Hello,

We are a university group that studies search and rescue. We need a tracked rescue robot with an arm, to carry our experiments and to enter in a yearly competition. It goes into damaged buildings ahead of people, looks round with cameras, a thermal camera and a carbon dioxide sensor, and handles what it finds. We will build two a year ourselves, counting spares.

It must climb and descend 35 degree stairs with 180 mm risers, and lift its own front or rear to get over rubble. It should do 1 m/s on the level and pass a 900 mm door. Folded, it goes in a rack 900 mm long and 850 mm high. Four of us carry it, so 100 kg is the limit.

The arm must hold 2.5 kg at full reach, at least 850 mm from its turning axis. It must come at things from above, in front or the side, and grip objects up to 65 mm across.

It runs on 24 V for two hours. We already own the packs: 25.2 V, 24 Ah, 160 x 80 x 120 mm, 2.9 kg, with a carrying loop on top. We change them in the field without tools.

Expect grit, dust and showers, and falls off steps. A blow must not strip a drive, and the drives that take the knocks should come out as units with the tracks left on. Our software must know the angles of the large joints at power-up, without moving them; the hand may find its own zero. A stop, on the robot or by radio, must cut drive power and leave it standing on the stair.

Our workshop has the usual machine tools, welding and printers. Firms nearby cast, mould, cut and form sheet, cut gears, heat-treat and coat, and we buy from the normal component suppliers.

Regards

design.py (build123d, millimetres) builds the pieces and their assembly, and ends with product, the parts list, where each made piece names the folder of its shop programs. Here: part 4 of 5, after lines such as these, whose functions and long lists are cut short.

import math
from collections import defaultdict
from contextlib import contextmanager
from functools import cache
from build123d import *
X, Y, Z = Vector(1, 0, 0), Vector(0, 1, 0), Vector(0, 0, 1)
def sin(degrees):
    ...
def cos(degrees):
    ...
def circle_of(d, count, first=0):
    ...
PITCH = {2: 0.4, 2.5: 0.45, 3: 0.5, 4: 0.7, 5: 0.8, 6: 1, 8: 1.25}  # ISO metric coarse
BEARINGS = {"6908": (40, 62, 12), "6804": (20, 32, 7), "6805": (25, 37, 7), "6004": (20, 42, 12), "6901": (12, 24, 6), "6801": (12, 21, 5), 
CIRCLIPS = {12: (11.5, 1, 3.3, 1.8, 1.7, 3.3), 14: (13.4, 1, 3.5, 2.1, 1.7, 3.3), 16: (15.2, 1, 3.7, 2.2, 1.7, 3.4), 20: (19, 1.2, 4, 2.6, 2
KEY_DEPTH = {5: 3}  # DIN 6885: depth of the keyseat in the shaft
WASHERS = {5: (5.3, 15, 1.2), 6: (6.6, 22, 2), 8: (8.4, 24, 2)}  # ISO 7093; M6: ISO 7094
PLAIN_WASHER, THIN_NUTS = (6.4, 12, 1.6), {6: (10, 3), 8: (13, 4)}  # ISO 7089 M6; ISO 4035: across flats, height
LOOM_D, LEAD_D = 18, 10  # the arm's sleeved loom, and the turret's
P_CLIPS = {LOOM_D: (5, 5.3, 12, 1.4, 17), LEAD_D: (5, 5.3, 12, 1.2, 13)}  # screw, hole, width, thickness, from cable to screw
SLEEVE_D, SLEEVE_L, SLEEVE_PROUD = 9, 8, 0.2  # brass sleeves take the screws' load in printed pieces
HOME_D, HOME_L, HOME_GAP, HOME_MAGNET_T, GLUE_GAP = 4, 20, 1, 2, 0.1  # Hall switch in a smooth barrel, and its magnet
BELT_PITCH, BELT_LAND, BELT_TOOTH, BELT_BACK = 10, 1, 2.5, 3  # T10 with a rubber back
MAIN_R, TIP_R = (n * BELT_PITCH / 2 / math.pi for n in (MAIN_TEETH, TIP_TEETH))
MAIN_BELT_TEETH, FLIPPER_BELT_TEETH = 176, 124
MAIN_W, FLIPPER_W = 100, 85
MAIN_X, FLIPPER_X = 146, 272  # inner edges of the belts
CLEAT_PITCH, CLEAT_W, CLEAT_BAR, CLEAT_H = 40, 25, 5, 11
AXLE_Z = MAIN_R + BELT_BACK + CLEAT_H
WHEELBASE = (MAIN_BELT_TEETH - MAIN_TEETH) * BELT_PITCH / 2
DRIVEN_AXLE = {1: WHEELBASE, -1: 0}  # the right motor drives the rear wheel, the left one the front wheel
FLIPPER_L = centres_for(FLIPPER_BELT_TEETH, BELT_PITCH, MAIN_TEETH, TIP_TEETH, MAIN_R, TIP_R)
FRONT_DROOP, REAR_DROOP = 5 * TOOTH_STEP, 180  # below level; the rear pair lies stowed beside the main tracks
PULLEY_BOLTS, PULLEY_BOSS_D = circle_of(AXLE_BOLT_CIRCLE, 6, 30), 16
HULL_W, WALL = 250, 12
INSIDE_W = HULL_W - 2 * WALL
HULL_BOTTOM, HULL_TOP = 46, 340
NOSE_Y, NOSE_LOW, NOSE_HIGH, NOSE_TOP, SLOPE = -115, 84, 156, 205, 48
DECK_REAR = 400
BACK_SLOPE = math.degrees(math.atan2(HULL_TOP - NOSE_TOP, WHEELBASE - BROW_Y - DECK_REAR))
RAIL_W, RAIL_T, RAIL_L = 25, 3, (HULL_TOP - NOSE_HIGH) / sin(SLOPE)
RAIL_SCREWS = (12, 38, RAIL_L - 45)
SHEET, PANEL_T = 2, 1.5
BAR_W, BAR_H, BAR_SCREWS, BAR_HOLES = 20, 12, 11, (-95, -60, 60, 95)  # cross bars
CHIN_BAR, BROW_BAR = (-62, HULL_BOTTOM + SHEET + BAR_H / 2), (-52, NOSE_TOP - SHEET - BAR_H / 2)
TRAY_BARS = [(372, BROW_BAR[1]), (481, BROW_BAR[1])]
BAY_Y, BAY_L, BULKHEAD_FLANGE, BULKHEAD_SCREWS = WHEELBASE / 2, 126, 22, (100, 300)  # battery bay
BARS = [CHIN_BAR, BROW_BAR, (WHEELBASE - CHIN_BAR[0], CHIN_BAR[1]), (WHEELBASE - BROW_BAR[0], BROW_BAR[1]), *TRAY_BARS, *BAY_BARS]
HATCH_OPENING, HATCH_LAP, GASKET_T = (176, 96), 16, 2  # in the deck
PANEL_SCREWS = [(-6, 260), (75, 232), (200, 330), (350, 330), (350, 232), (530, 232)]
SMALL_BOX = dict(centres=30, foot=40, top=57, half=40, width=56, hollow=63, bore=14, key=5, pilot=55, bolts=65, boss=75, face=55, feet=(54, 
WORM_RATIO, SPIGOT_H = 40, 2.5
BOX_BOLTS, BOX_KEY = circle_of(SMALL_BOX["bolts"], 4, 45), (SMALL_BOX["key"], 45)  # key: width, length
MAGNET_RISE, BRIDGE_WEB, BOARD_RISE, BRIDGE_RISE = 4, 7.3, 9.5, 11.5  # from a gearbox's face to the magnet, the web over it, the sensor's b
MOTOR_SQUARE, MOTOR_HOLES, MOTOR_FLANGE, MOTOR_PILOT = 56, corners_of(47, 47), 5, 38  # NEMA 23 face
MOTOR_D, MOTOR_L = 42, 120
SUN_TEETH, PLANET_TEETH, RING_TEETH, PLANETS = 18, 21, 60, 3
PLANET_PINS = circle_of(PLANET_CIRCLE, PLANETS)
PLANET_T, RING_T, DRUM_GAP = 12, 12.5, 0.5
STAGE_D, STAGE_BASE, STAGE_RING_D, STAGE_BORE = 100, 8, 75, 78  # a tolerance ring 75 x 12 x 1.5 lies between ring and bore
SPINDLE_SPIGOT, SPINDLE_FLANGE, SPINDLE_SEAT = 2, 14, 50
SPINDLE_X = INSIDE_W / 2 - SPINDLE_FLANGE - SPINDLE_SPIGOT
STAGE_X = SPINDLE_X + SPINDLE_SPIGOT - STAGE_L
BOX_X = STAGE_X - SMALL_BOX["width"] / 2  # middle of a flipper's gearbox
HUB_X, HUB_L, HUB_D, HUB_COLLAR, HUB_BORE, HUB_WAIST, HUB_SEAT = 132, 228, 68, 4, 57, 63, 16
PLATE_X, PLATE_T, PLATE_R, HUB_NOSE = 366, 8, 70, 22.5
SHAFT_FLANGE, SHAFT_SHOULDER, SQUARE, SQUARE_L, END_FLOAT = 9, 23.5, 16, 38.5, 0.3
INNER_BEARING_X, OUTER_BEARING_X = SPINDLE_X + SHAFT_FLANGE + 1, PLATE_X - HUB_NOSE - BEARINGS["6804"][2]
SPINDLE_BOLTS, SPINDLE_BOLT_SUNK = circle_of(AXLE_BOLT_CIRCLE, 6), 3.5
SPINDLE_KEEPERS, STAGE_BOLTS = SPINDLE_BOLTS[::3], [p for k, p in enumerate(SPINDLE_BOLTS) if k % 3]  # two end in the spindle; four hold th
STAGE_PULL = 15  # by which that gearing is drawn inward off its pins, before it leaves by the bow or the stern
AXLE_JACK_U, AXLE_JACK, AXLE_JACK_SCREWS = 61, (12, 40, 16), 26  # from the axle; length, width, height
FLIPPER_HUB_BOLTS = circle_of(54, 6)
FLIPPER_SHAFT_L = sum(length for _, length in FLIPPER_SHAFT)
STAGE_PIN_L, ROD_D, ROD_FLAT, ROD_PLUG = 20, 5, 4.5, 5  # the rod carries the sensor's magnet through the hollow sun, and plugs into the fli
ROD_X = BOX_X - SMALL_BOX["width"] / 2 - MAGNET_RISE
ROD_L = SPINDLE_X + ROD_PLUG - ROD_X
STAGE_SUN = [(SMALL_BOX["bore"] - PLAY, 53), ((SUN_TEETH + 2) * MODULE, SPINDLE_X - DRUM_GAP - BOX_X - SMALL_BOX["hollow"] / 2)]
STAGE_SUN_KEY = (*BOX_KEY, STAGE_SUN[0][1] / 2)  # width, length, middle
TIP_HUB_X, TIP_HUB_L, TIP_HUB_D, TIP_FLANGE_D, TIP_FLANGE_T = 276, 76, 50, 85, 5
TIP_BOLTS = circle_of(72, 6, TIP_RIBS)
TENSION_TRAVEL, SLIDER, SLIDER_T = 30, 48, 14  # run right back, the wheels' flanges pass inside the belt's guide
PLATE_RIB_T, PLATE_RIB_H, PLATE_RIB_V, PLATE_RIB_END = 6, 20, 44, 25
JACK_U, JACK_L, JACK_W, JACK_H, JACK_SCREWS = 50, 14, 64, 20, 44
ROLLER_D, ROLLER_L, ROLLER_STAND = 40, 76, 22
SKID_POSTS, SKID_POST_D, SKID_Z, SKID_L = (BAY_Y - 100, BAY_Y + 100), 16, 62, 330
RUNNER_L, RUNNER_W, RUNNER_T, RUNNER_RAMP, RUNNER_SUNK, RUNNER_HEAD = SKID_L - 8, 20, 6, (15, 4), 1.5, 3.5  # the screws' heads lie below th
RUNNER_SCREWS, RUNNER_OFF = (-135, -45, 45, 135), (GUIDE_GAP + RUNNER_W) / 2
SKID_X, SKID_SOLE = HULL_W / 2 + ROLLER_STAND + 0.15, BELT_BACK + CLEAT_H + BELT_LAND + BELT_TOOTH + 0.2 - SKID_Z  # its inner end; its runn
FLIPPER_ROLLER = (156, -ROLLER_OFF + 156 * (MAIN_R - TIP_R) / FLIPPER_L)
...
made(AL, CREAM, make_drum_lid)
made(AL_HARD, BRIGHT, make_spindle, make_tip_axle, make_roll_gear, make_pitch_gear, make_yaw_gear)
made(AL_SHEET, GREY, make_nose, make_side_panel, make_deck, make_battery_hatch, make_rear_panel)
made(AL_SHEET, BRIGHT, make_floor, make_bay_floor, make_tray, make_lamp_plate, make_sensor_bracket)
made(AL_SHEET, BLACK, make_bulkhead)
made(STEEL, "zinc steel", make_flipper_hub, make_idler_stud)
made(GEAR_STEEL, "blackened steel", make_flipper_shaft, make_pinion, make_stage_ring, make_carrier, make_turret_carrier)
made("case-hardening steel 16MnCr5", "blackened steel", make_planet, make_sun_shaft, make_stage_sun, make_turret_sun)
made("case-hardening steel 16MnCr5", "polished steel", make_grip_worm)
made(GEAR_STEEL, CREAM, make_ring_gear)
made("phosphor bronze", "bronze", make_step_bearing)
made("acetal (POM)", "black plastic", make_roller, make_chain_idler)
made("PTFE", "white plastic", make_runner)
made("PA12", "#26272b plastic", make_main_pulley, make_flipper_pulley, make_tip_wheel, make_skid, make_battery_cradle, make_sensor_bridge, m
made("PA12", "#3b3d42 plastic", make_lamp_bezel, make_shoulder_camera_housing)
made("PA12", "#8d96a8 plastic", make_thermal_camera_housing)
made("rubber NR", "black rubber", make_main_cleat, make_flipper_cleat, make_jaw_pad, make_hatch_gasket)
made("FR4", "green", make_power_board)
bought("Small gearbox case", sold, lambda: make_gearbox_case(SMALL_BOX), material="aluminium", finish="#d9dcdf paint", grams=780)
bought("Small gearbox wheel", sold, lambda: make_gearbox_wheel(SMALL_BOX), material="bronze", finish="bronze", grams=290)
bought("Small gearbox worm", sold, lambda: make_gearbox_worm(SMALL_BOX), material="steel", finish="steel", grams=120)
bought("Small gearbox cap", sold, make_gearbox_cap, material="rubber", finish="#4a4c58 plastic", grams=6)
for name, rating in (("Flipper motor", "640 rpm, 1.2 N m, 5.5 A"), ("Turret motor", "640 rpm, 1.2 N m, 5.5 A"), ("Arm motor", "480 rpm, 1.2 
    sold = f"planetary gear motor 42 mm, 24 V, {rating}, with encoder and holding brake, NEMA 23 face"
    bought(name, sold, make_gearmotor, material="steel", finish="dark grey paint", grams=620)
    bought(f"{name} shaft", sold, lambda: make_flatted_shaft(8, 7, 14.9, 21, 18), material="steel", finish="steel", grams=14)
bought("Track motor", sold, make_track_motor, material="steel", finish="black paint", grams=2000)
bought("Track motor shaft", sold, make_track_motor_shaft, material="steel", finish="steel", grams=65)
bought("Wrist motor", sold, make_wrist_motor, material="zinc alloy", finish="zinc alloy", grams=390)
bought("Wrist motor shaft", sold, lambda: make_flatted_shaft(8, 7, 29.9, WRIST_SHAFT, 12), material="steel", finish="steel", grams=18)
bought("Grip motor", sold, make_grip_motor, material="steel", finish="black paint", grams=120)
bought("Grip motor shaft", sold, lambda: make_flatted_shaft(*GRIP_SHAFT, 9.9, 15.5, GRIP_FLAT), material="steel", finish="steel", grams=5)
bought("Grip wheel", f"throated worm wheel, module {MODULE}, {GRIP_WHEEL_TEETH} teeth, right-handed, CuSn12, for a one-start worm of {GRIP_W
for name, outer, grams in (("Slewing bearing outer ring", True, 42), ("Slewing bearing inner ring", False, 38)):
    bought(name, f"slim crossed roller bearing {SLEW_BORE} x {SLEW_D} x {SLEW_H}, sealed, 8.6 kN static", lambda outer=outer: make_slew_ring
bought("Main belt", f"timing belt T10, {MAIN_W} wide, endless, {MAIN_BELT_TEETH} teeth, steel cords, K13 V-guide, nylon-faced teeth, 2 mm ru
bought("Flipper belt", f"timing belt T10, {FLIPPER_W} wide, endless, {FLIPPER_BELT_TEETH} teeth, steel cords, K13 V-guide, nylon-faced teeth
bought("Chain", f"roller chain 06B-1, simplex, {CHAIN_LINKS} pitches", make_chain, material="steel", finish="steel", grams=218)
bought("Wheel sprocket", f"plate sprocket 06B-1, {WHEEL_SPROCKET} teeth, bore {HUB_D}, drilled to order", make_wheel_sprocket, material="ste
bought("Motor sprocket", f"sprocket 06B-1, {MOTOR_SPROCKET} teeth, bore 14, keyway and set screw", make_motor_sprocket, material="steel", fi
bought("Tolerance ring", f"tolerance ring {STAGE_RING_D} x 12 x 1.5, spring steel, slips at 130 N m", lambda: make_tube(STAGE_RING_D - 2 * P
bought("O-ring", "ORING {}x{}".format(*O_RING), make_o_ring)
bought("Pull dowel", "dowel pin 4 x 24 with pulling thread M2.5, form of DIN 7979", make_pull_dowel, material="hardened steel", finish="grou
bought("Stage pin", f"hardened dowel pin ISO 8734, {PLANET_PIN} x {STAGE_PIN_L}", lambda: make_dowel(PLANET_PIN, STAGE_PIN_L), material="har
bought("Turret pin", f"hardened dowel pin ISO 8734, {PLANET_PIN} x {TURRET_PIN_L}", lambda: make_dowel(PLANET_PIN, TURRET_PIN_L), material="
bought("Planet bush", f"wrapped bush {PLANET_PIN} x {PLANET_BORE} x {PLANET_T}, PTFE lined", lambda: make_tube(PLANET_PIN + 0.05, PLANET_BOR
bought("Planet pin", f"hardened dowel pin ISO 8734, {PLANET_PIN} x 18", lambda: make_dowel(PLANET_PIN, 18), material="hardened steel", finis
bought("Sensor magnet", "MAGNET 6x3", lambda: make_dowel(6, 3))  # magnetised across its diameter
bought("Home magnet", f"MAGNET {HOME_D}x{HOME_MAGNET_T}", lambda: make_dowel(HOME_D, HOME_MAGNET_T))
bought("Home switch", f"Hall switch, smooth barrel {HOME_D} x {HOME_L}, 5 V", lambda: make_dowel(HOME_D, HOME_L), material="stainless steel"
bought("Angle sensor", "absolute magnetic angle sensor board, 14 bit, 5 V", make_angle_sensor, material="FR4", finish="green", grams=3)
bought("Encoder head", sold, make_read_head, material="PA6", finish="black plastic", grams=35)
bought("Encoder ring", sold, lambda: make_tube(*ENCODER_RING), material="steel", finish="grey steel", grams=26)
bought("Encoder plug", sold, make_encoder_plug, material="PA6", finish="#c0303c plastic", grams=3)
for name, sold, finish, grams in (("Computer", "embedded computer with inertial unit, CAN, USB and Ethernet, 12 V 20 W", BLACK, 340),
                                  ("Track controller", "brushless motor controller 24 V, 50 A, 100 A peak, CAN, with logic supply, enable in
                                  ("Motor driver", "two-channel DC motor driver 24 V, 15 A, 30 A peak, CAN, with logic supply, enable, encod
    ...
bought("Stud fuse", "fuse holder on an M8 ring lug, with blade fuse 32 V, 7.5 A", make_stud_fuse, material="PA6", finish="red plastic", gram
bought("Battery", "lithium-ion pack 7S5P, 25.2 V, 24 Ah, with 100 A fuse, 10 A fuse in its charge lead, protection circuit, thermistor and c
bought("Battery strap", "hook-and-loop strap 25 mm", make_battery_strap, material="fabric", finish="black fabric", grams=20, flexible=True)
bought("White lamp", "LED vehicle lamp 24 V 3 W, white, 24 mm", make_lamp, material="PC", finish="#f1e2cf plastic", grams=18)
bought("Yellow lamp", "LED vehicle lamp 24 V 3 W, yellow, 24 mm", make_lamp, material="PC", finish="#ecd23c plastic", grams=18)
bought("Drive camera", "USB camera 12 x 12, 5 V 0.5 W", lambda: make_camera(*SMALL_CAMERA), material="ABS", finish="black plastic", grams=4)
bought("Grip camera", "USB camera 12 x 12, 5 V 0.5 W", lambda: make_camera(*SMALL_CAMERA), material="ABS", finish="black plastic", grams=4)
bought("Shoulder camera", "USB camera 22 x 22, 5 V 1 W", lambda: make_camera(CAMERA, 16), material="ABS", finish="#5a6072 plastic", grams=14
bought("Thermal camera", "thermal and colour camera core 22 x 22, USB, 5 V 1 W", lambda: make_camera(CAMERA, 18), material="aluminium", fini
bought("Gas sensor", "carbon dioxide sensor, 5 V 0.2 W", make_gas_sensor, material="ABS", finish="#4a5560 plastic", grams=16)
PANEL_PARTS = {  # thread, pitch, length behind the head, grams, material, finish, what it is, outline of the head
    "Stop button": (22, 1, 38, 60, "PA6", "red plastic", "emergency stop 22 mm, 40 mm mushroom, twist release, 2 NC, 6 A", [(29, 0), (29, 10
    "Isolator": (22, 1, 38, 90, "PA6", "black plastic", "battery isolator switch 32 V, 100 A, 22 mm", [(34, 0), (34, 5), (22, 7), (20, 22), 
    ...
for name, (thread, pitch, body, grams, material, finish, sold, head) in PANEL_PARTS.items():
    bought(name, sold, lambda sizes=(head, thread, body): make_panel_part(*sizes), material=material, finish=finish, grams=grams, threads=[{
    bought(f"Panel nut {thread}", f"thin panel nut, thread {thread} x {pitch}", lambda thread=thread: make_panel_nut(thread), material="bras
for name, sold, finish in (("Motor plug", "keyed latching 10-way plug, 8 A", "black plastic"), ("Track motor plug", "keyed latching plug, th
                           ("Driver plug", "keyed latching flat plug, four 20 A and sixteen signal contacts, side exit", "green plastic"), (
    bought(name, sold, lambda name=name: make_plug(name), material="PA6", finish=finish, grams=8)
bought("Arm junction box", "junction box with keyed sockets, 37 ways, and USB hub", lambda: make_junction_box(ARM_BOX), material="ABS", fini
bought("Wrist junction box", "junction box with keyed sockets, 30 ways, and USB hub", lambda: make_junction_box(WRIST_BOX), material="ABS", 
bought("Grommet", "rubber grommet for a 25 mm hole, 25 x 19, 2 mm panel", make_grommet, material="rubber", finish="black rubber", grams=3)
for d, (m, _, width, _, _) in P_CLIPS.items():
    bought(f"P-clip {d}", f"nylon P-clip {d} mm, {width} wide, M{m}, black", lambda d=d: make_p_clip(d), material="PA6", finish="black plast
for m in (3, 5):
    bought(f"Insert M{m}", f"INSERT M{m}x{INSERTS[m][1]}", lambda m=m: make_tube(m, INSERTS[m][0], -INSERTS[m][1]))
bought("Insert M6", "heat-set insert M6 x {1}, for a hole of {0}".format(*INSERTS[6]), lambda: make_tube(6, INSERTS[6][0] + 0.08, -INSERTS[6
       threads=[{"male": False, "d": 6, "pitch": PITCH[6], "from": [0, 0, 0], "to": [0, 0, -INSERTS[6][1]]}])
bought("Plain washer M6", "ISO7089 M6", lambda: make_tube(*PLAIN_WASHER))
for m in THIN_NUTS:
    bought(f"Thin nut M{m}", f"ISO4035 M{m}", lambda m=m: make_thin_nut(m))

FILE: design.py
bought("Thumb screw", "knurled thumb screw DIN 464 M4 x 10", make_thumb_screw, material="stainless steel", finish="steel", threads=[{"male": True, "d": 4, "pitch": PITCH[4], "from": [0, 0, 0], "to": [0, 0, -10]}])
bought("Sleeve", f"knurled compression limiter M6, {SLEEVE_D} x {SLEEVE_L}", lambda: make_tube(6.4, SLEEVE_D + 0.08, SLEEVE_L), material="brass", finish="brass")
bought("Clinch nut", "CLINCH M4", make_clinch_nut)
bought("Fan", "fan 50 x 10, 12 V 1 W", make_fan, material="PA6", finish="black plastic", grams=18)
bought("Fan filter", f"polyester filter mat {FILTER_T} mm with self-adhesive rim, cut to {FILTER_W} x {FILTER_W}", make_fan_filter, material="fabric", finish="black fabric", grams=1)
bought("Standoff", f"hexagon standoff M3 x {STANDOFF}, tapped through", make_standoff, material="brass", finish="brass", grams=1.3)
for name in [name for name, piece in PIECES.items() if "bought" in piece]:
    if threads := threads_of(name):
        PIECES[name]["threads"] = threads
STUD_FOOT = UNITS["Contactor"][2] - STUD_L
PIECES["Contactor"]["threads"] += [{"male": True, "d": 8, "pitch": PITCH[8], "from": [x, 0, STUD_FOOT], "to": [x, 0, STUD_FOOT + STUD_L]} for x in (-STUD_X, STUD_X)]


def screw(kind, d, length):
    standard = {"cap": "ISO4762", "button": "ISO7380", "sunk": "ISO10642", "hex": "ISO4017", "set": "ISO4026"}[kind]
    return bought(f"{kind.capitalize()} screw M{d}x{length}", f"{standard} M{d}x{length}", lambda: make_screw(kind, d, length))


def dowel(d, length):
    return bought(f"Dowel {d}x{length}", f"ISO2338 {d}x{length}", lambda: make_dowel(d, length))


def washer(m):
    return bought(f"Washer M{m}", f"large washer ISO {7094 if m == 6 else 7093} M{m}", lambda: make_tube(*WASHERS[m]), material="steel", finish="zinc steel")


def circlip(d):
    root, t = CIRCLIPS[d][:2]
    return bought(f"Circlip {d}", f"shaft circlip DIN 471 {d} x {t}, groove {root} x {round(t + 0.1, 2)}", lambda: make_circlip(d), material="spring steel", finish="blackened spring steel")


def key(width, length):
    return bought(f"Key {width}x{length}", f"parallel key DIN6885 A {width} x {width} x {length}, steel C45", lambda: make_key(width, length), material="steel", finish="steel")


# ================================================================ places, bodies and order of assembly
PLACES, BODIES, JOINS, JOINTS, COUPLES, DRIVES, LOOPS = defaultdict(list), defaultdict(list, hull=[]), [], [], [], [], []
ORDER = [[]]  # the steps, and above them those of the groups being built


def frame(origin, x=X, z=Z):
    return Location(Plane(tuple(origin), x_dir=x, z_dir=z))


def up(z):
    return Pos(0, 0, z)


def spin(angle):
    return Rot(0, 0, angle)


FLIP = Rot(180, 0, 0)


def point(place, p=(0, 0, 0)):
    return [round(v, 5) for v in (place * Pos(*p)).position]


def heading(place, way=Z):
    return [round(v, 9) for v in (place * Pos(*way)).position - place.position]


def copy(piece, place, body):
    PLACES[piece].append(place)
    BODIES[body].append(name := f"{piece}-{len(PLACES[piece])}")
    return name


def step(names, way=None, travel=40):
    ORDER[-1].append({"put": list(names), **({"from": list(way), "travel": travel} if way is not None else {})})


def put(piece, place, body, way=Z, travel=40):
    """One copy, which comes from way as its own place sees it."""
    name = copy(piece, place, body)
    step([name], heading(place, way) if ORDER[-1] else None, travel)
    return name


def wind(names):
    ORDER[-1].append({"put": list(names), "in_place": "wound"})


@contextmanager
def group(name, way=None, travel=40, path=None):
    """What is put inside this is built aside first; path: its moves from its place outward, if one doesn't do."""
    ORDER.append([])
    yield
    steps = ORDER.pop()
    ORDER[-1].append({"group": name, "steps": steps})
    step([f"@{name}"], way if len(ORDER[-1]) > 1 else None, travel)
    if path:
        ORDER[-1][-1]["path"] = [list(move) for move in path]


def screws(kind, d, length, place, points, body):
    """Screws whose heads bear on the plane z = 0 of place, and point to -z. Those without a lock nut get medium thread locker."""
    step([copy(screw(kind, d, length), place * Pos(p[0], p[1], 0), body) for p in points], heading(place), length + 2)


def slot_screws(kind, length, place, points):
    """M6 screws on plain washers, where they clamp over a slot."""
    step([copy("Plain washer M6", place * Pos(x, y, 0), "hull") for x, y in points], heading(place), 5)
    screws(kind, 6, length, place * up(PLAIN_WASHER[2]), points, "hull")


def axle_screws(side, y, points, reach):
    """Through a side plate, and at least reach into the axle. The idle axle's clamp it in its slots, once its jack has tensioned the belt."""
    outside = corner(side, y) * up(HULL_W / 2)
    if y == DRIVEN_AXLE[side]:
        screws("button", 6, reach + 10, outside * up(-SPINDLE_BOLT_SUNK), points, "hull")
    else:
        slot_screws("button", reach + 15, outside, points)


def bolted(d, length, place, points, grip):
    """Button screws through a grip, with lock nuts behind it."""
    screws("button", d, length, place, points, "hull")
    nut = bought(f"Lock nut M{d}", f"ISO10511 M{d}", lambda: make_lock_nut(d))
    step([copy(nut, place * Pos(x, y, -grip) * FLIP, "hull") for x, y in points], heading(place, -Z), 10)


def bearing(number, place, housing, outer_body, inner_body, way=Z, travel=40):
    """A sealed ball bearing pressed into its housing; gives the inner ring's name."""
    bore, d, width = BEARINGS[number]
    listed = number not in ("6908", "6806")
    sold, facts = (f"BEARING {number}", {}) if listed else (f"ball bearing {number}-2RS, {bore} x {d} x {width}", dict(material="bearing steel", finish="steel"))
    rings = [copy(bought(f"Bearing {number} {ring} ring", sold, lambda ring=ring: make_bearing_ring(number, ring == "outer"), **facts), place, body) for ring, body in (("outer", outer_body), ("inner", inner_body))]
    step(rings, heading(place, way), width + travel)
    JOINS.append([rings[0], housing, "press"])
    return rings[1]


def bearing_pair(number, spacers, mouth, span, housing, outer_body, inner_body):
    """Two bearings in one bore, with a spacer between their outer rings and maybe one between the inner; mouth: its open end, z pointing out."""
    width = BEARINGS[number][2]
    bearing(number, mouth * up(-span), housing, outer_body, inner_body, Z, span)
    for piece, body in zip(spacers, (outer_body, inner_body)):
        put(piece, mouth * up(width - span), body, Z, span)
    bearing(number, mouth * up(-width), housing, outer_body, inner_body)


def join(kind, a, *others):
    JOINS.extend([a, b, kind] for b in others)


def hinge(name, on, place, axis, limits=None, **more):
    JOINTS.append({"name": name, "type": "hinge", "on": on, "moves": name, "at": point(place), "axis": list(axis), **({"range": list(limits)} if limits else {}), **more})


def couple(follows, drive, between, **how):
    COUPLES.append({"follows": follows, "drive": drive, "between": between, **how})


def drive(joint, motor, rated, peak, speed):
    # Wrist and gripper have no brake: their self-locking worms hold them without power
    DRIVES.append({"joint": joint, "by": list(motor), "rated": rated, "peak": peak, "speed": speed, "brake": True})


PLUGS = {}


def plug(name, piece, place, unit, body):
    PLUGS[name] = place * up(PLUG_H)
    join("press", put(piece, place, body, Z, 10), unit)  # a latch keeps it on, which isn't drawn


def panel_part(piece, place):
    put(piece, place, "hull")
    put(f"Panel nut {PANEL_PARTS[piece][0]}", place * up(-SHEET - 3), "hull", -Z)


def p_clip(name, place, body, length, d=LOOM_D):
    """place: the screw's axis on the face that carries the clip; the cable lies on its -x side."""
    m, _, _, t, reach = P_CLIPS[d]
    PLUGS[name] = place * Pos(-reach, 0, d / 2 + t)
    put(f"P-clip {d}", place * Pos(-reach, 0, 0), body)
    screws("button", m, length, place * up(2 * t + 0.2), [(0, 0)], body)


def press_in(piece, place, points, host, body):
    """Inserts or sleeves in a printed piece."""
    step(names := [copy(piece, place * Pos(x, y, 0), body) for x, y in points], heading(place), 20)
    join("press", host, *names)


def dowels(piece, length, place, points, body, *tight_in):
    """Pressed in flush with the plane z = 0 of place."""
    step(pins := [copy(piece, place * Pos(x, y, -length), body) for x, y in points], heading(place), length + 2)
    for pin in pins:
        join("press", pin, *tight_in)


def junction_box(piece, size, place, body):
    put(piece, place, body)
    screws("button", 3, 6, place * up(2), box_ears(size), body)


def worm_drive(name, motor, place, wheel_place, on, output, motor_screws=MOTOR_HOLES):
    """A worm gearbox with its gear motor. The case sits on the body on, the hollow shaft turns with the body output."""
    box = SMALL_BOX
    worm, rotor = place * frame((0, box["centres"], 0), Y, X), f"{name} worm"
    case, wheel = copy("Small gearbox case", place, on), copy("Small gearbox wheel", wheel_place, output)
    spindle = copy("Small gearbox worm", worm, rotor)
    step([case, wheel, spindle, copy("Small gearbox cap", worm * up(-box["half"]), on)])
    face = worm * up(box["face"]) * FLIP
    pair = [copy(motor, face, on), copy(f"{motor} shaft", face, rotor)]
    step(pair, heading(worm), 30)
    screws("cap", 4, 12, worm * up(box["face"] + MOTOR_FLANGE), motor_screws, on)
    plug(name, "Motor plug", worm * up(box["face"] + MOTOR_L), pair[0], on)
    hinge(rotor, on, worm, heading(worm))
    couple(rotor, output, [spindle, wheel], ratio=WORM_RATIO, unit=True)
    return pair


def angle_sensor(name, face, shaft, output):
    """face: the gearbox's side, z pointing away from it; the lead leaves between its -x and +y."""
    join("glue", put("Sensor magnet", face * up(MAGNET_RISE), output), shaft)
    PLUGS[f"{name} sensor"] = face * spin(225) * frame((0, -10, BOARD_RISE + 0.6), X, -Y)
    with group(f"{name} sensor", heading(face), 20):
        bridge = put("Sensor bridge", face * spin(225), "hull")
        press_in("Sleeve", face, BOX_BOLTS[::2], bridge, "hull")
        join("glue", put("Angle sensor", face * spin(45) * up(BOARD_RISE + BOARD_T) * FLIP, "hull", -Z), bridge)
    screws("button", 6, 16, face * up(SLEEVE_L), BOX_BOLTS[::2], "hull")


def home_switch(name, face, plate, on):
    """face: where it looks at its magnet, z pointing along its barrel."""
    PLUGS[f"{name} home"] = face * up(HOME_GAP + HOME_L)
    join("glue", put("Home switch", face * up(HOME_GAP), on, Z, 10), plate)


def home_magnet(face, gear, body):
    join("glue", put("Home magnet", face * up(-HOME_MAGNET_T), body, Z, 5), gear)


def seat_key(place, shaft, size, body):
    width, length, middle = size
    return put(key(width, length), place * frame((shaft / 2 - KEY_DEPTH[width], 0, middle), Z, X), body, Z, 10)


def clip(d, place, z, side, body, shaft):
    join("snap", put(circlip(d), place * up(z if side > 0 else z - CIRCLIPS[d][1]), body, side * Z, 12), shaft)


def roller(name, axle, on):
    with group(name, heading(axle), 10):
        shaft = put("Roller axle", axle, on)
        put("Roller", axle * up(ROLLER_STAND + 0.15), name, Z, 90)
        clip(12, axle, ROLLER_CLIP_Z, 1, on, shaft)
    hinge(name, on, axle * up(ROLLER_STAND + ROLLER_L / 2), X)  # the passing belt turns it; it has no couple


def track(belt_piece, cleat_piece, place, teeth, r2, c, width, body):
    """Belt and tread bars run round the wheels, but are listed with the body that carries these"""
    belt, count, cleats = copy(belt_piece, place, body), teeth * BELT_PITCH // CLEAT_PITCH, []
    for k in range(count):
        x, y, angle = round_loop(k * loop_length(MAIN_R, r2, c) / count, BELT_BACK, MAIN_R, r2, c)
        cleats.append(copy(cleat_piece, place * frame((x, y, width / 2), Vector(-sin(angle), cos(angle)), Vector(cos(angle), sin(angle))), body))
    # The bars are bonded hot, under a press, before the belt is fitted. It then slides on from the side, with the idle axle
    # or the flipper's slider run back. The order lists the belt first and its bars after it
    join("glue", belt, *cleats)
    wind([belt])
    step(cleats, heading(place), width + 10)
    return belt


SIDES = {1: "right", -1: "left"}
ENDS = {0: "front", WHEELBASE: "rear"}
TRACK_MOTORS, FLIPPER_PULLEYS = {}, {}


def corner(side, y):
    """On an axle at the hull's middle: z outward, y up."""
    return frame((0, y, AXLE_Z), side * Y, side * X)


def flipper_frame(side, y):
    droop = REAR_DROOP if y else FRONT_DROOP
    return frame((0, y, AXLE_Z), Vector(0, cos(droop) * (1 if y else -1), -sin(droop)), side * X)


def flank(side, x):
    """The plane at x on that side, z outward; its own x is side times the robot's y."""
    return frame((side * x, 0, 0), side * Y, side * X)


def on_flank(side, points):
    return [(side * y, z) for y, z in points]


def chain_frame(side):
    return corner(side, DRIVEN_AXLE[side]) * spin(180 + CHAIN_DROOP)


def gear_phases(ring):
    """How far the planets and the sun stand turned when the ring stands at that angle."""
    planets = [c - (c - ring) * RING_TEETH / PLANET_TEETH for c in range(0, 360, 360 // PLANETS)]
    return planets, -(180 - (180 - planets[0]) * PLANET_TEETH) / SUN_TEETH


def put_planets(name, place, angles, on, axis=X):
    """place: on the axis, at the planets' lower faces; they come from its +z."""
    wheels = []
    for k, ((x, y), angle) in enumerate(zip(PLANET_PINS, angles)):
        planet, seat = f"{name} planet {k + 1}", place * Pos(x, y, 0) * spin(angle)
        with group(planet, heading(place), 25):
            wheels.append(put("Planet", seat, planet))
            join("press", put("Planet bush", seat, planet), wheels[-1])
        hinge(planet, on, seat, axis)
    return wheels


def slip_ring(place, housing, body):
    """A ring gear that a tolerance ring holds in its housing; place: its seat, z pointing out."""
    join("press", put("Tolerance ring", place * up((RING_T - 12) / 2), body), housing, ring := put("Stage ring", place, body))
    return ring


def build_axle(side, y):
    """The spindle of one corner, with the flipper's shaft in it."""
    axle, turning, name, inward = corner(side, y), flipper_frame(side, y), f"{ENDS[y]} {SIDES[side]} flipper", -side * X
    with group(f"{ENDS[y]} {SIDES[side]} axle", inward, FLIPPER_SHAFT_L):
        spindle = put("Spindle", axle * up(SPINDLE_X), "hull")
        bearing("6805", axle * up(INNER_BEARING_X), spindle, "hull", name, -Z)
        bearing("6804", axle * up(OUTER_BEARING_X), spindle, "hull", name)
        with group(f"{name} shaft", inward, FLIPPER_SHAFT_L + 10):
            shaft = put("Flipper shaft", turning * up(SPINDLE_X), name)
            step(pins := [copy("Stage pin", turning * Pos(u, v, SPINDLE_X + SHAFT_FLANGE - STAGE_PIN_L), name) for u, v in PLANET_PINS], inward, 12)
            join("press", shaft, *pins)
    axle_screws(side, y, SPINDLE_KEEPERS, 10)
    hinge(name, "hull", axle * up(PLATE_X), X, after={f"{ENDS[WHEELBASE - y]} {SIDES[side]} flipper": -20 if y else -130})  # endless, while its neighbour points away


def build_flipper_drive(side, y):
    """Motor, worm gearbox, planetary stage and angle sensor of one corner go in and out as one, by the open bow or stern,
    with the tracks on; their four screws are reached through the wheel."""
    axle, turning, name = corner(side, y), flipper_frame(side, y), f"{ENDS[y]} {SIDES[side]} flipper"
    sun, outward, (planets, sun_angle) = f"{name} sun", side * X, gear_phases(0)
    mesh = turning * up(SPINDLE_X - DRUM_GAP - PLANET_T)
    with group(f"{name} drive", path=[-STAGE_PULL * outward, Y * (320 if y else -320)]):
        case = frame((side * BOX_X, y, AXLE_Z), -Y if y else Y, -X if y else X)
        pinion_place = turning * spin(sun_angle) * up(SPINDLE_X - DRUM_GAP - sum(length for _, length in STAGE_SUN))
        motor = worm_drive(name, "Flipper motor", case, turning * spin(sun_angle) * up(BOX_X), "hull", sun)
        housing = put("Stage housing", axle * up(STAGE_X), "hull")
        screws("button", 6, 16, axle * up(STAGE_X + STAGE_BASE - 4), BOX_BOLTS, "hull")
        ring = slip_ring(turning * up(STAGE_X + STAGE_BASE), housing, "hull")
        with group(sun, outward, 80):
            pinion = put("Stage sun", pinion_place, sun)
            seat_key(pinion_place, SMALL_BOX["bore"], STAGE_SUN_KEY, sun)
        wheels = put_planets(name, mesh, planets, name)
        rod = put("Sensor rod", turning * up(ROD_X), name, Z, ROD_L)
        angle_sensor(name, axle * up(BOX_X - SMALL_BOX["width"] / 2) * FLIP * spin(90 if y == DRIVEN_AXLE[side] else 180), rod, name)
    axle_screws(side, y, STAGE_BOLTS, 25)
    hinge(sun, "hull", axle * up(BOX_X), X)
    for k, wheel in enumerate(wheels):
        couple(f"{name} planet {k + 1}", name, [wheel, ring], ratio=round(-RING_TEETH / PLANET_TEETH, 4))
    couple(sun, f"{name} planet 1", [pinion, wheels[0]], ratio=round(-(1 + RING_TEETH / SUN_TEETH) * PLANET_TEETH / RING_TEETH, 4))
    drive(name, motor, 100, 160, 22)  # 1.2 N m x 40 x 0.53 x 78 / 18 x 0.95; 640 rpm / 173; the ring slips at 170 N m on the flipper


def build_side(side):
    """A side plate with all that is screwed to it from inside."""
    put(f"{SIDES[side].capitalize()} side plate", frame((side * (HULL_W - WALL) / 2 - WALL / 2, 0, 0), Y, X), "hull")
    outside, outward = flank(side, HULL_W / 2), side * X
    for y in ENDS:
        build_axle(side, y)
    jack = corner(side, idle_axle(side)) * Pos(AXLE_JACK_U, 0, INSIDE_W / 2) * FLIP
    with group(f"{SIDES[side]} axle jack", -outward, 20):
        put("Axle jack block", jack, "hull")
        along = jack * frame((0, 0, SPINDLE_FLANGE / 2), Y, X)
        put("Thin nut M6", along * up(AXLE_JACK[0] / 2), "hull", Z, 5)
        screws("hex", 6, 30, along * up(STAGE_D / 2 + 30 - AXLE_JACK_U), [(0, 0)], "hull")
    screws("sunk", 5, 20, outside, on_flank(side, axle_jack_holes(side)), "hull")
    rotor, shaft = f"{SIDES[side]} track motor", chain_frame(side) * Pos(CHAIN_C, 0, INSIDE_W / 2)
    case = shaft * spin(-CHAIN_DROOP)
    with group(rotor, -outward, 40):
        motor = [copy("Track motor", case, "hull"), copy("Track motor shaft", shaft, rotor)]
        step(motor)
        seat_key(shaft, 14, (5, 16, 17), rotor)
        plug(rotor, "Track motor plug", case * FLIP * up(TRACK_MOTOR_L), motor[0], "hull")
    screws("button", 5, 16, case * up(WALL - 3.5), TRACK_MOTOR_BOLTS, "hull")
    hub = shaft * up(HUB_X - INSIDE_W / 2)
    TRACK_MOTORS[side] = motor, put("Motor sprocket", hub, rotor)
    screws("set", 4, 5, hub * frame((-12, 0, -4), Y, -X), [(0, 0)], rotor)
    hinge(rotor, "hull", hub, X)
    idler, stud = f"{SIDES[side]} chain idler", outside * Pos(*on_flank(side, [by_chain(side, IDLER_U, IDLER_V)])[0], 0)
    with group(idler, outward, 10):
        put("Idler stud", stud, "hull")
        put("Chain idler", stud * up(0.1), idler, -Z, 20)
    slot_screws("hex", 25, stud * up(-WALL) * FLIP, [(0, 0)])
    hinge(idler, "hull", stud * up(IDLER_L / 2), X)  # the passing chain turns it; it has no couple


def build_skid(side):
    outside, outward = flank(side, HULL_W / 2), side * X
    posts = [outside * Pos(*post, 0) for post in on_flank(side, [(y, SKID_Z) for y in SKID_POSTS])]
    with group(f"{SIDES[side]} skid", outward, 10):
        skid = put("Skid", flank(side, SKID_X) * Pos(side * BAY_Y, SKID_Z, 0), "hull")
        for off in (-RUNNER_OFF, RUNNER_OFF):
            runner = flank(side, MAIN_END + off) * Pos(side * BAY_Y, SKID_Z + SKID_SOLE, 0)
            bed, points = runner * frame((0, RUNNER_T, 0), X, -Y), [(u, 0) for u in RUNNER_SCREWS]
            press_in("Insert M3", bed, points, skid, "hull")
            put("Runner", runner, "hull", -Y, 10)
            screws("button", 3, 8, bed * up(RUNNER_T - RUNNER_HEAD), points, "hull")
        for post in posts:
            clip(SKID_POST_D, post, ROLLER_CLIP_Z, 1, "hull", put("Skid post", post, "hull", -Z, 90))
    for post in posts:
        put(washer(8), post * up(-WALL) * FLIP, "hull", Z, 5)
        screws("button", 8, 25, post * up(-WALL - 2) * FLIP, [(0, 0)], "hull")


def through_sides(d, length, points, sides=SIDES):
    for side in sides:
        screws("sunk", d, length, flank(side, HULL_W / 2), on_flank(side, points), "hull")


def unit(name, place):
    body = put(name, place, "hull")
    screws("button", 3, 6, place * up(-SHEET) * FLIP, unit_holes(name, 0, 0), "hull")
    piece, edges = DRIVER_PLUGS.get(name, (None, ()))
    for edge in edges:
        plug(f"{body} {edge}", piece, place * Location(edge_socket(name, edge)), body, "hull")
    if name == "Contactor":
        put("Stud fuse", place * Pos(STUD_X, 0, STUD_FOOT), "hull")
        step([copy("Thin nut M8", place * Pos(x, 0, STUD_FOOT + LUG_T * (x > 0)), "hull") for x in (-STUD_X, STUD_X)], Z, 10)


MIDDLE = (HULL_BOTTOM + HULL_TOP) / 2

BULKHEADS = [("front bulkhead", Pos(0, BAY_Y - BAY_L / 2, MIDDLE) * spin(180), ON_FRONT_BULKHEAD), ("rear bulkhead", Pos(0, BAY_Y + BAY_L / 2, MIDDLE), ON_REAR_BULKHEAD)]
TRAY_Z = TRAY_BARS[0][1] + BAR_H / 2
BACK = frame((0, DECK_REAR, HULL_TOP), Vector(0, cos(BACK_SLOPE), -sin(BACK_SLOPE)), Vector(0, sin(BACK_SLOPE), cos(BACK_SLOPE)))
UNDERSIDE = frame((0, 0, HULL_BOTTOM - SHEET), -X, -Z)
BEZEL = frame((0, LAMP_PLATE_Y, NOSE_TOP + LAMP_Z), X, -Y)


def build_hull():
    build_side(1)
    for y, z in BARS:
        put("Cross bar", Pos(0, y, z), "hull", -X, 240)
    through_sides(4, 20, BAR_ENDS[:-2], [1])
    with group("left side", -X, 240):
        build_side(-1)
        p_clip("lead clip", frame((-INSIDE_W / 2, *LEAD_CLIP), Z, X), "hull", 12, LEAD_D)
    through_sides(4, 20, BAR_ENDS[:-2], [-1])
    for side in SIDES:
        build_skid(side)
    for which, place, units in BULKHEADS:
        with group(which, Z, 320):
            wall = put("Bulkhead", place, "hull")
            join("press", wall, *[put("Clinch nut", place * frame((side * (INSIDE_W / 2 - SHEET), BULKHEAD_NUT_Y, z - MIDDLE), Y, -side * X), "hull", Z, 5) for side in SIDES for z in BULKHEAD_SCREWS])
            for x, z in BULKHEAD_PORTS:
                port = place * frame((x, SHEET, z - MIDDLE), X, Y)
                if which == "front bulkhead" and (x, z) == (PORT_X, PORT_ROWS[2]):
                    panel_part("Arm connector", port)
                else:
                    join("snap", put("Grommet", port, "hull", Z, 8), wall)
            for name, x, z in units:
                unit(name, place * frame((x, 0, z - MIDDLE), X, -Y))
    through_sides(4, 16, BULKHEAD_ENDS)
    with group("tray", Z, 150):
        put("Tray", up(TRAY_Z), "hull")
        for name, (x, y) in ON_TRAY.items():
            unit(name, Pos(x, y, TRAY_Z + SHEET))
        step([copy("Standoff", Pos(x, y, TRAY_Z + SHEET), "hull") for x, y in BOARD_POSTS], Z)
        screws("button", 3, 6, frame((0, 0, TRAY_Z), -X, -Z), [(-x, y) for x, y in BOARD_POSTS], "hull")
        board = Pos(*BOARD_AT, TRAY_Z + SHEET + STANDOFF)
        put("Power board", board, "hull")
        screws("button", 3, 5, board * up(BOARD_T), BOARD_HOLES, "hull")
    screws("button", 4, 10, up(TRAY_Z + SHEET), TRAY_HOLES, "hull")
    put("Bay floor", up(HULL_BOTTOM - SHEET), "hull", -Z)
    screws("button", 4, 8, UNDERSIDE, BAY_FLOOR_HOLES, "hull")
    bay = Pos(0, BAY_Y, CRADLE_Z)
    cradle = put("Battery cradle", bay, "hull", Z, HULL_TOP - CRADLE_Z)
    screws("button", 4, 12, bay * up(CRADLE_EAR), CRADLE_HOLES, "hull")
    battery = put("Battery", bay * up(CRADLE_FLOOR), "hull", Z, HULL_TOP - CRADLE_Z)
    wind([strap := copy("Battery strap", bay, "hull")])
    join("tie", strap, battery, cradle)  # it closes on itself by hook and loop
    plug("battery", "Battery plug", bay * up(CRADLE_FLOOR) * Pos(*BATTERY_SOCKET), battery, "hull")


def build_covers():
    for end, way in ((frame((0, 0, 0), Y, X), -1), (frame((0, WHEELBASE, 0), -Y, -X), 1)):
        put("Nose", end, "hull", -X, 80)
        brow = WHEELBASE * (way > 0) - way * BROW_BAR[0]
        screws("button", 4, 10, up(NOSE_TOP), [(x, brow) for x in (BAR_HOLES if way > 0 else BAR_HOLES[::3])], "hull")
    for end in (up(0), Pos(0, WHEELBASE, 0) * spin(180)):
        put("Floor", end * up(HULL_BOTTOM - SHEET), "hull", -Z)
        screws("button", 4, 8, end * UNDERSIDE, FLOOR_EDGE_HOLES, "hull")
        screws("button", 4, 12, end * UNDERSIDE, FLOOR_END_HOLES, "hull")
    put("Lamp plate", frame((0, LAMP_PLATE_Y, NOSE_TOP), Y, X), "hull", Y)
    screws("button", 4, 12, up(NOSE_TOP + LAMP_PLATE_T), [(x, BROW_BAR[0]) for x in BAR_HOLES[1:3]], "hull")
    with group("lamps", -Y, 30):
        bezel = put("Lamp bezel", BEZEL, "hull")
        join("glue", bezel, *[put(lamp, BEZEL * Pos(x, 0, BEZEL_T), "hull") for lamp, x in (("White lamp", -LAMP_X), ("Yellow lamp", LAMP_X))], put("Drive camera", BEZEL * up(BEZEL_T - 1), "hull"))
    bolted(5, 16, BEZEL * up(BEZEL_T - 3), [(-BEZEL_SCREWS, 0), (BEZEL_SCREWS, 0)], BEZEL_T - 3 + LAMP_PLATE_T)
    for side in SIDES:
        slope = frame((side * (HULL_W - RAIL_W) / 2, NOSE_Y, NOSE_HIGH), Vector(0, cos(SLOPE), sin(SLOPE)), Vector(0, -sin(SLOPE), cos(SLOPE)))
        put("Rail", slope * up(RAIL_T) * FLIP if side > 0 else slope, "hull", -side * Z, 20)
        points = [(s, -side * (RAIL_W - WALL) / 2) for s in RAIL_SCREWS]
        if side > 0:  # its top screw holds the turret's loom too
            p_clip("rail clip", slope * Pos(*points.pop(), RAIL_T) * spin(-90), "hull", 12, LEAD_D)
        screws("button", 5, 10, slope * up(RAIL_T), points, "hull")
    with group("rear panel", heading(BACK), 60):
        put("Rear panel", BACK, "hull")
        for piece, place in (("Stop button", STOP_AT), ("Isolator", ISOLATOR_AT), ("Charge socket", CHARGE_AT), *[("Aerial", p) for p in AERIALS]):
            panel_part(piece, BACK * Pos(*place, SHEET))
        put("Fan", BACK * Pos(*FAN_AT, -10), "hull", -Z)
        join("glue", put("Fan filter", BACK * up(SHEET), "hull"), "Rear panel-1")
        put("Fan hood", BACK * up(SHEET), "hull")
        bolted(3, 30, BACK * up(SHEET + HOOD_H), FAN_HOLES, HOOD_H + SHEET + 10)
    screws("button", 4, 8, BACK * up(SHEET), BACK_HOLES, "hull")
    with group("deck", Z, 10):
        deck = put("Deck", up(HULL_TOP), "hull")
        press_in("Clinch nut", frame((0, 0, HULL_TOP), -X, -Z), HATCH_HOLES, deck, "hull")
    screws("button", 4, 8, up(HULL_TOP + SHEET), DECK_HOLES, "hull")
    lid = up(HULL_TOP + SHEET + GASKET_T)
    with group("hatch", Z, 10):
        join("glue", put("Battery hatch", lid, "hull"), put("Hatch gasket", up(HULL_TOP + SHEET), "hull", -Z))
    step([copy("Thumb screw", lid * Pos(x, y, SHEET), "hull") for x, y in HATCH_HOLES], Z, 12)


def wheel_at(side, y):
    return f"{SIDES[side]} track" if y == DRIVEN_AXLE[side] else f"{SIDES[side]} idler"


def build_main_track(side):
    """Each wheel carries a main pulley and a flipper pulley, so one motor moves the three tracks of its side."""
    put("Side panel", frame((side * (HULL_W + PANEL_T) / 2 - PANEL_T / 2, 0, 0), Y, X), "hull", side * Z, 5)
    screws("button", 4, 8, flank(side, HULL_W / 2 + PANEL_T), on_flank(side, PANEL_SCREWS), "hull")
    pulleys = {}
    for y in ENDS:
        axle, wheel = corner(side, y), wheel_at(side, y)
        with group(f"{ENDS[y]} {SIDES[side]} wheel", side * X, HUB_L + 20):
            hub = put("Wheel hub", axle * up(HUB_X), wheel)
            for x, way in ((HUB_X, -Z), (HUB_X + HUB_L - BEARINGS["6908"][2], Z)):
                bearing("6908", axle * up(x), hub, wheel, "hull", way)
            with group(f"{ENDS[y]} {SIDES[side]} pulley", -side * X, 130):
                pulleys[y] = put("Main pulley", axle * up(MAIN_X), wheel)
                for face in (axle * up(MAIN_END), axle * up(HUB_X + SPROCKET_T) * FLIP):
                    press_in("Insert M6", face, PULLEY_BOLTS, pulleys[y], wheel)
            if y == DRIVEN_AXLE[side]:
                sprocket = put("Wheel sprocket", axle * up(HUB_X), wheel, -Z)
                screws("button", 6, 16, axle * up(HUB_X) * FLIP, PULLEY_BOLTS, wheel)
        clip(40, axle, HUB_X + HUB_L, 1, "hull", f"Spindle-{1 + bool(y) + 2 * (side < 0)}")
        hinge(wheel, "hull", axle * up(MAIN_END), X)
    motor, small = TRACK_MOTORS[side]
    driven, idle = DRIVEN_AXLE[side], idle_axle(side)
    wind([chain := copy("Chain", chain_frame(side) * up(HUB_X + SPROCKET_T / 2), "hull")])
    couple(f"{SIDES[side]} track motor", wheel_at(side, driven), [small, sprocket], belt=chain)
    drive(wheel_at(side, driven), motor, 37, 74, 568)  # 12 N m x 38 / 12 x 0.98; 95 rpm, 1.04 m/s
    belt = track("Main belt", "Main cleat", corner(side, WHEELBASE * (side < 0)) * up(MAIN_X), MAIN_BELT_TEETH, MAIN_R, WHEELBASE, MAIN_W, "hull")
    couple(wheel_at(side, idle), wheel_at(side, driven), [pulleys[idle], pulleys[driven]], belt=belt)
    for y in ENDS:
        axle = corner(side, y)
        with group(f"{ENDS[y]} {SIDES[side]} outer pulley", side * X, 200):
            FLIPPER_PULLEYS[side, y] = put("Flipper pulley", axle * up(FLIPPER_X), wheel_at(side, y))
            press_in("Sleeve", axle * up(MAIN_END), PULLEY_BOLTS, FLIPPER_PULLEYS[side, y], wheel_at(side, y))
        screws("cap", 6, 20, axle * up(MAIN_END + SLEEVE_L), PULLEY_BOLTS, wheel_at(side, y))


def build_flippers(side):
    for y in ENDS:
        name, turning = f"{ENDS[y]} {SIDES[side]} flipper", flipper_frame(side, y)
        tip, outer, wheel = turning * Pos(FLIPPER_L, 0, 0), PLATE_X + PLATE_T, f"{ENDS[y]} {SIDES[side]} tip wheel"
        with group(name, side * X, 130):
            put("Flipper plate", turning * up(PLATE_X), name)
            step([copy("Flipper rib", turning * frame((0, v * PLATE_RIB_V + PLATE_RIB_T / 2, outer), X, -Y), name) for v in (-1, 1)], side * X, 10)
            screws("button", 4, 16, turning * up(PLATE_X) * FLIP, PLATE_RIB_HOLES, name)
            put("Flipper hub", turning * up(PLATE_X - HUB_NOSE), name)
            screws("button", 6, 16, turning * up(outer + 8), FLIPPER_HUB_BOLTS, name)
            with group(wheel, -side * X, 30):
                hub = put("Tip hub", tip * up(TIP_HUB_X), wheel)
                for x, way in ((TIP_HUB_X, -Z), (TIP_HUB_X + TIP_HUB_L - BEARINGS["6004"][2], Z)):
                    bearing("6004", tip * up(x), hub, wheel, name, way)
                with group(f"{wheel} rim", side * X, 100):
                    idler = put("Tip wheel", tip * up(FLIPPER_X), wheel)
                    flange, points = tip * up(TIP_HUB_X) * FLIP, [(u, -v) for u, v in TIP_BOLTS]
                    press_in("Insert M5", flange * up(-TIP_FLANGE_T), points, idler, wheel)
                screws("button", 5, 12, flange, points, wheel)
                stub = put("Tip axle", tip * up(TIP_HUB_X - 4), name, Z, 100)
                clip(20, tip, TIP_HUB_X, -1, name, stub)
            put("Slider", tip * up(outer), name)
            screws("button", 8, 20, tip * up(outer + SLIDER_T), [(0, 0)], name)
            put("Jack block", tip * Pos(JACK_U, 0, outer), name)
            screws("cap", 5, 22, turning * up(outer + JACK_H - 5), JACK_HOLES, name)
            screws("cap", 6, 40, tip * frame((JACK_U + JACK_L / 2, 0, outer + SLIDER_T / 2), Y, X), [(0, 0)], name)
            for k, v in enumerate((-1, 1)):
                ear = turning * Pos(FLIPPER_ROLLER[0], v * FLIPPER_ROLLER[1], 0)
                roller(f"{name} roller {k + 1}", ear * up(PLATE_X) * FLIP, name)
                screws("button", 8, 20, ear * up(outer), [(0, 0)], name)
        put(washer(6), turning * up(outer + 8), name)
        screws("button", 6, 16, turning * up(outer + 10), [(0, 0)], name)
        hinge(wheel, name, tip * up(FLIPPER_X + FLIPPER_W / 2), X)
        belt = track("Flipper belt", "Flipper cleat", turning * up(FLIPPER_X), FLIPPER_BELT_TEETH, TIP_R, FLIPPER_L, FLIPPER_W, name)
        couple(wheel, wheel_at(side, y), [idler, FLIPPER_PULLEYS[side, y]], belt=belt)


# The arm's frames: x along the link, y up (down in UPPER), z to the left.
SHOULDER = frame((0, 0, SHOULDER_Z), -Y, -X)
UPPER = SHOULDER * spin(180 - UPPER_RISE)
FORE = UPPER * Pos(UPPER_L, 0, 0) * spin(UPPER_RISE + FORE_RISE - 180)
PITCH_AXIS = Pos(*(FORE * Pos(FORE_L, FORE_OFF, 0)).position)
BLOCK = PITCH_AXIS * frame((0, 0, 0), X, -Y)
WRIST = PITCH_AXIS * Pos(0, -WRIST_L, 0)
TOOL = WRIST * up(GEAR_Z)
PALM = TOOL * frame((0, 0, 0), X, -Y)
TURRET_BOX = frame((0, 0, TURRET_Z - SMALL_BOX["width"] / 2), Y, -Z)
DRUM_SETS, UNFOLDED = {}, {"elbow": -60}


def build_drum(name, place, case, ring_angle, on, sense):
    """Shoulder and elbow: worm gearbox, then a planetary stage in the drum on its left and the encoder on its right."""
    planets, sun_angle = gear_phases(ring_angle)
    sun, side, link = f"{name} sun", SMALL_BOX["width"] / 2, place * spin(ring_angle)
    shaft = place * spin(sun_angle) * up(-ARM_X)
    with group(f"{name} carrier", -X, 20):
        carrier = put("Carrier", place * up(side), on)
        pins = [copy("Planet pin", place * Pos(x, y, side + 3), on) for x, y in PLANET_PINS]
        step(pins, -X, 12)
        join("press", carrier, *pins)
        put("O-ring", place * up(side + SEAL_Z), on, Z, 10)
    screws("button", 6, 16, place * up(side + CARRIER_T - 4), BOX_BOLTS, on)
    with group(sun, -X, 100):
        pinion = put("Sun shaft", shaft, sun)
        seat_key(shaft, 14, SUN_KEY, sun)
    clip(14, shaft, ARM_X - SMALL_BOX["hollow"] / 2, -1, sun, pinion)
    socket = case * spin(PLUG_ANGLE) * frame((DRUM_D / 2 + 2, 0, side + 4.5), Z, X)
    PLUGS[f"{name} encoder"] = socket * up(12)
    step([copy("Encoder head", case * up(side), on), copy("Encoder plug", socket, on)], X)
    screws("button", 6, 12, case * up(side + READ_HEAD_T - 3.5), circle_of(SMALL_BOX["bolts"], 2, 45), on)
    wheels = put_planets(name, place * up(side + CARRIER_T + DRUM_GAP), planets, on)
    ring = put("Ring gear", link * up(side + DRUM_GAP), "shoulder")
    for k, wheel in enumerate(wheels):
        couple(f"{name} planet {k + 1}", name, [wheel, ring], ratio=round(sense * RING_TEETH / PLANET_TEETH, 4))
    hinge(sun, on, place, X)
    couple(sun, f"{name} planet 1", [pinion, wheels[0]], ratio=round(-PLANET_TEETH / SUN_TEETH, 4))
    with group(f"{name} lid", -X, 20):
        lid = put("Drum lid", link * up(ARM_X - LID_T), "shoulder")
        join("press", bearing("6901", link * up(ARM_X - 6), lid, "shoulder", sun), pinion)
    with group(f"{name} hub", X, 30):
        right = link * FLIP
        hub = put("Arm hub", right * up(ARM_X - ARM_HUB_T - RING_BOSS), "shoulder")
        join("press", bearing("6901", right * up(ARM_X - 6), hub, "shoulder", sun), pinion)
        join("glue", put("Encoder ring", right * up(side + READ_HEAD_T + ENCODER_GAP), "shoulder", -Z), hub)
    DRUM_SETS[name] = {1: (ring, lid), -1: (hub,)}


def wrist_drive(name, face, gear_place, gear, on, plate_t):
    """A worm gear motor at face, whose pinion turns the gear."""
    centre = (gear_place.inverse() * face).position
    towards = math.degrees(math.atan2(centre.Y, centre.X))
    angle = towards + 180 - (180 - towards * GEAR_TEETH) / PINION_TEETH
    shaft, rotor = frame(face.position, Vector(*heading(gear_place * spin(angle), X)), Vector(*heading(face))), f"{name} pinion"
    motor = [copy("Wrist motor", face, on), copy("Wrist motor shaft", shaft, rotor)]
    step(motor, heading(face, -Z), 25)
    screws("sunk", 4, plate_t + 6, face * up(plate_t), WRIST_MOTOR_HOLES, on)
    join("glue", pinion := put("Pinion", shaft * up(WRIST_SHAFT - GEAR_T), rotor, Z, 12), motor[1])
    hinge(rotor, on, shaft, heading(gear_place))
    couple(rotor, name, [pinion, gear], ratio=-GEAR_TEETH / PINION_TEETH)
    drive(name, motor, 10, 15, 60)  # 3.5 N m x 3 x 0.96; 30 rpm / 3


def build_gripper():
    """A worm between two wheels swings two parallelograms."""
    face = TOOL * up(ROLL_WEB) * FLIP
    motor = [copy("Grip motor", face, "wrist roll"), copy("Grip motor shaft", face * spin(90), "grip")]
    step(motor, Z, 100)
    screws("cap", 2, 8, TOOL * FLIP, GRIP_MOTOR_BOLTS, "wrist roll")
    foot = TOOL * up(INNER_PIVOT[1] - GRIP_WORM_MID)
    worm = put("Grip worm", foot, "grip", -Z, 15)
    screws("set", 3, 4, foot * frame((0, GRIP_SHAFT[0] / 2 - GRIP_SHAFT[1] - 4, GRIP_WORM_TOP - 4), X, -Y), [(0, 0)], "grip")
    for turn in (0, 180):
        put("Palm block", TOOL * spin(turn), "wrist roll", -Z)
    screws("cap", 3, 10, TOOL * up(4 - PALM_H) * FLIP, PALM_HOLES, "wrist roll")
    put("Step bearing", TOOL * up(STEP_Z), "wrist roll", -Z)
    plates = []
    for face in (PALM, PALM * Rot(0, 180, 0)):
        plates.append(put("Palm plate", face * up(PALM_GAP / 2), "wrist roll"))
        screws("button", 3, 8, face * up(PALM_GAP / 2 + PALM_T), both_sides([(PALM_SCREW, -PALM_H / 2)]), "wrist roll")
        screws("cap", 2.5, 8, face * up(PALM_GAP / 2 + PALM_T), both_sides([(STEP_SCREWS, STEP_Z + STEP_H / 2)]), "wrist roll")
    hinge("grip", "wrist roll", foot, Z, [round(GRIP_WHEEL_TEETH * a) for a in (SHUT_ANGLE - LINK_ANGLE, 35)], after=UNFOLDED)
    for side in SIDES:
        crank, rocker, finger = f"{SIDES[side]} crank", f"{SIDES[side]} rocker", f"{SIDES[side]} finger"
        inner, outer = (PALM * Pos(side * x, y, 0) * spin(side * LINK_ANGLE - 90) for x, y in (INNER_PIVOT, OUTER_PIVOT))
        knuckle = PALM * Pos(side * (INNER_PIVOT[0] + LINK_L * sin(LINK_ANGLE)), INNER_PIVOT[1] - LINK_L * cos(LINK_ANGLE), 0) * Rot(0, 180 * (side < 0), 0)
        with group(finger, side * X, 60):
            bar = put("Finger", knuckle * up(-FINGER_T / 2), finger)
            join("glue", put("Jaw pad", knuckle * frame((JAW_X, (JAW_TOP + JAW_TIP) / 2, 0), Y, -X), finger), bar)
            for piece, pivot, body in (("Outer link", outer, rocker), ("Inner link", inner, crank)):
                links = [put(piece, pivot * up(z), body, way) for z, way in ((FINGER_T / 2 + 0.2, Z), (-FINGER_T / 2 - 0.2 - LINK_T, -Z))]
                join("press", put(dowel(GRIP_PIN, 14), pivot * Pos(LINK_L, 0, -7), body), *links)
            wheel = put("Grip wheel", inner * spin(-90 - LINK_ANGLE) * up(-FINGER_T / 2), crank, Vector(*heading(spin(90 + LINK_ANGLE), -X)))
            join("press", put(dowel(3, 14), inner * Pos(LINK_DOWEL, 0, -7), crank), wheel, *links)
        for pivot in (inner, outer):
            join("press", put(dowel(GRIP_PIN, 20), pivot * up(-10), "wrist roll"), *plates)
        hinge(crank, "wrist roll", inner, -side * Y)
        hinge(rocker, "wrist roll", outer, -side * Y)
        hinge(finger, crank, knuckle, -side * Y)
        LOOPS.append({"between": [finger, rocker], "at": point(outer, (LINK_L, 0, 0)), "axis": list(Y)})
        couple(crank, "grip", [wheel, worm], ratio=round(1 / GRIP_WHEEL_TEETH, 6))
    drive("grip", motor, 0.8, 1.2, 720)  # at the worm; x 26 x 0.27 gives about 80 N at each jaw


THERMAL = WRIST * Pos(*THERMAL_AT)
ROLL_MOTOR = WRIST * frame((WRIST_CENTRES, 0, HOUSING_LOW), -X, -Z)
YAW_MOTOR = BLOCK * up(BLOCK_FRONT) * spin(YAW_MOTOR_ANGLE) * Pos(WRIST_CENTRES, 0, 0) * spin(180)
PITCH_MOTOR = FORE * Pos(FORE_L - WRIST_CENTRES, FORE_OFF, FORE_X + FORE_T) * FLIP

PITCH_HOME_FACE = FORE * Pos(FORE_L - PITCH_HOME, FORE_OFF, -BLOCK_X / 2 - GEAR_T) * FLIP
YAW_HOME_FACE = BLOCK * Pos(*YAW_HOME, BLOCK_FRONT + WRIST_SHAFT - GEAR_T) * FLIP
ROLL_HOME_FACE = TOOL * Pos(*ROLL_HOME, TOOL_BOSS + GEAR_T)


def build_hand():
    """The roll joint with the gripper, the head's sensors and the yaw gear."""
    housing = put("Roll housing", WRIST * up(HOUSING_LOW), "wrist yaw")
    bearing_pair("6806", ["Roll bearing spacer", "Roll inner spacer"], WRIST * up(HOUSING_LOW) * FLIP, HOUSING_H, housing, "wrist yaw", "wrist roll")
    gear = put("Yaw gear", BLOCK * up(BLOCK_FRONT - YAW_GEAR[0][1]), "wrist yaw", -Z)
    home_magnet(YAW_HOME_FACE, gear, "wrist yaw")
    screws("cap", 4, 12, BLOCK * up(BLOCK_FRONT + YAW_GEAR[1][1] + 4.4) * FLIP, YAW_BOLTS, "wrist yaw")
    under = WRIST * up(HOUSING_LOW - WRIST_PLATE_T)
    plate = put("Roll plate", under, "wrist yaw", -Z)
    screws("sunk", 4, 12, under * Rot(0, 180, 0), HOUSING_BOLTS, "wrist yaw")
    home_switch("roll", ROLL_HOME_FACE, plate, "wrist yaw")
    wrist_drive("wrist roll", ROLL_MOTOR, TOOL, "Roll gear-1", "wrist yaw", WRIST_PLATE_T)
    with group("gripper", -Z, 90):
        home_magnet(ROLL_HOME_FACE, put("Roll gear", TOOL, "wrist roll"), "wrist roll")
        build_gripper()
    clip(30, WRIST, HOUSING_LOW + HOUSING_H, 1, "wrist roll", "Roll gear-1")
    hinge("wrist roll", "wrist yaw", TOOL, Z, (-180, 180), after=UNFOLDED)
    with group("head", -Y, 40):
        shell = put("Thermal camera housing", THERMAL, "wrist yaw")
        join("glue", put("Thermal camera", THERMAL * frame((THERMAL_EYE[0], 1 - THERMAL_L / 2, THERMAL_EYE[1]), X, -Y), "wrist yaw"), shell)
        join("glue", put("Grip camera", THERMAL * Location(GRIP_VIEW), "wrist yaw"), shell)
        press_in("Insert M3", THERMAL * FLIP, GAS_SCREWS, shell, "wrist yaw")
        with group("gas sensor", -Z, 50):
            put("Sensor bracket", THERMAL * frame((0, 0, 0), X, -Y), "wrist yaw")
            sensor = THERMAL * frame((GAS_X - THERMAL_AT[0], 0, GAS_Z), Y, X)
            put("Gas sensor", sensor, "wrist yaw")
            screws("button", 3, 6, sensor * up(-SHEET) * Rot(0, 180, 0), [(0, y) for y in GAS_HOLES], "wrist yaw")
        screws("button", 3, 8, THERMAL * up(-SHEET) * FLIP, GAS_SCREWS, "wrist yaw")
    screws("button", 3, 10, under * up(-6) * FLIP, [(x, -y) for x, y in THERMAL_SCREWS], "wrist yaw")


PITCH_GEAR, TRUNNION = (PITCH_AXIS * frame((side * (BLOCK_X / 2 - SPIGOT_L), 0, 0), Y, side * X) for side in (-1, 1))


WRIST_JUNCTION = BLOCK * frame((0, -BLOCK_Z / 2, WRIST_BOX_Z), Z, -Y)
ARM_JUNCTION = FORE * Pos(*ARM_BOX_AT, -FORE_X - FORE_T) * FLIP


def build_wrist():
    block = put("Pitch block", BLOCK, "wrist pitch")
    bearing_pair("6901", ["Yaw bearing spacer"], BLOCK * up(BLOCK_FRONT), YAW_SPAN, block, "wrist pitch", "wrist yaw")
    plate = put("Yaw plate", BLOCK * up(BLOCK_FRONT), "wrist pitch")
    home_switch("yaw", YAW_HOME_FACE, plate, "wrist pitch")
    screws("sunk", 4, 12, BLOCK * up(BLOCK_FRONT + WRIST_PLATE_T), YAW_PLATE_BOLTS, "wrist pitch")
    wrist_drive("wrist yaw", YAW_MOTOR, BLOCK, "Yaw gear-1", "wrist pitch", WRIST_PLATE_T)
    for piece, place in (("Pitch gear", PITCH_GEAR), ("Trunnion", TRUNNION)):
        put(piece, place, "wrist pitch", Z, 5)
        screws("cap", 4, 12, place * up(SPIGOT_L + GEAR_T - 4.4), PITCH_BOLTS, "wrist pitch")
    home_magnet(TRUNNION * Pos(PITCH_HOME, 0, SPIGOT_L + GEAR_T), "Trunnion-1", "wrist pitch")
    junction_box("Wrist junction box", WRIST_BOX, WRIST_JUNCTION, "wrist pitch")
    with group("hand", -Y, 60):
        build_hand()
    put(washer(5), BLOCK * up(BLOCK_FRONT - YAW_GEAR[0][1]) * FLIP, "wrist yaw", Z, 50)
    screws("cap", 5, 10, BLOCK * up(BLOCK_FRONT - YAW_GEAR[0][1] - WASHERS[5][2]) * FLIP, [(0, 0)], "wrist yaw")
    hinge("wrist yaw", "wrist pitch", BLOCK * up(BLOCK_FRONT), -Y, (-90, 90), after=UNFOLDED)
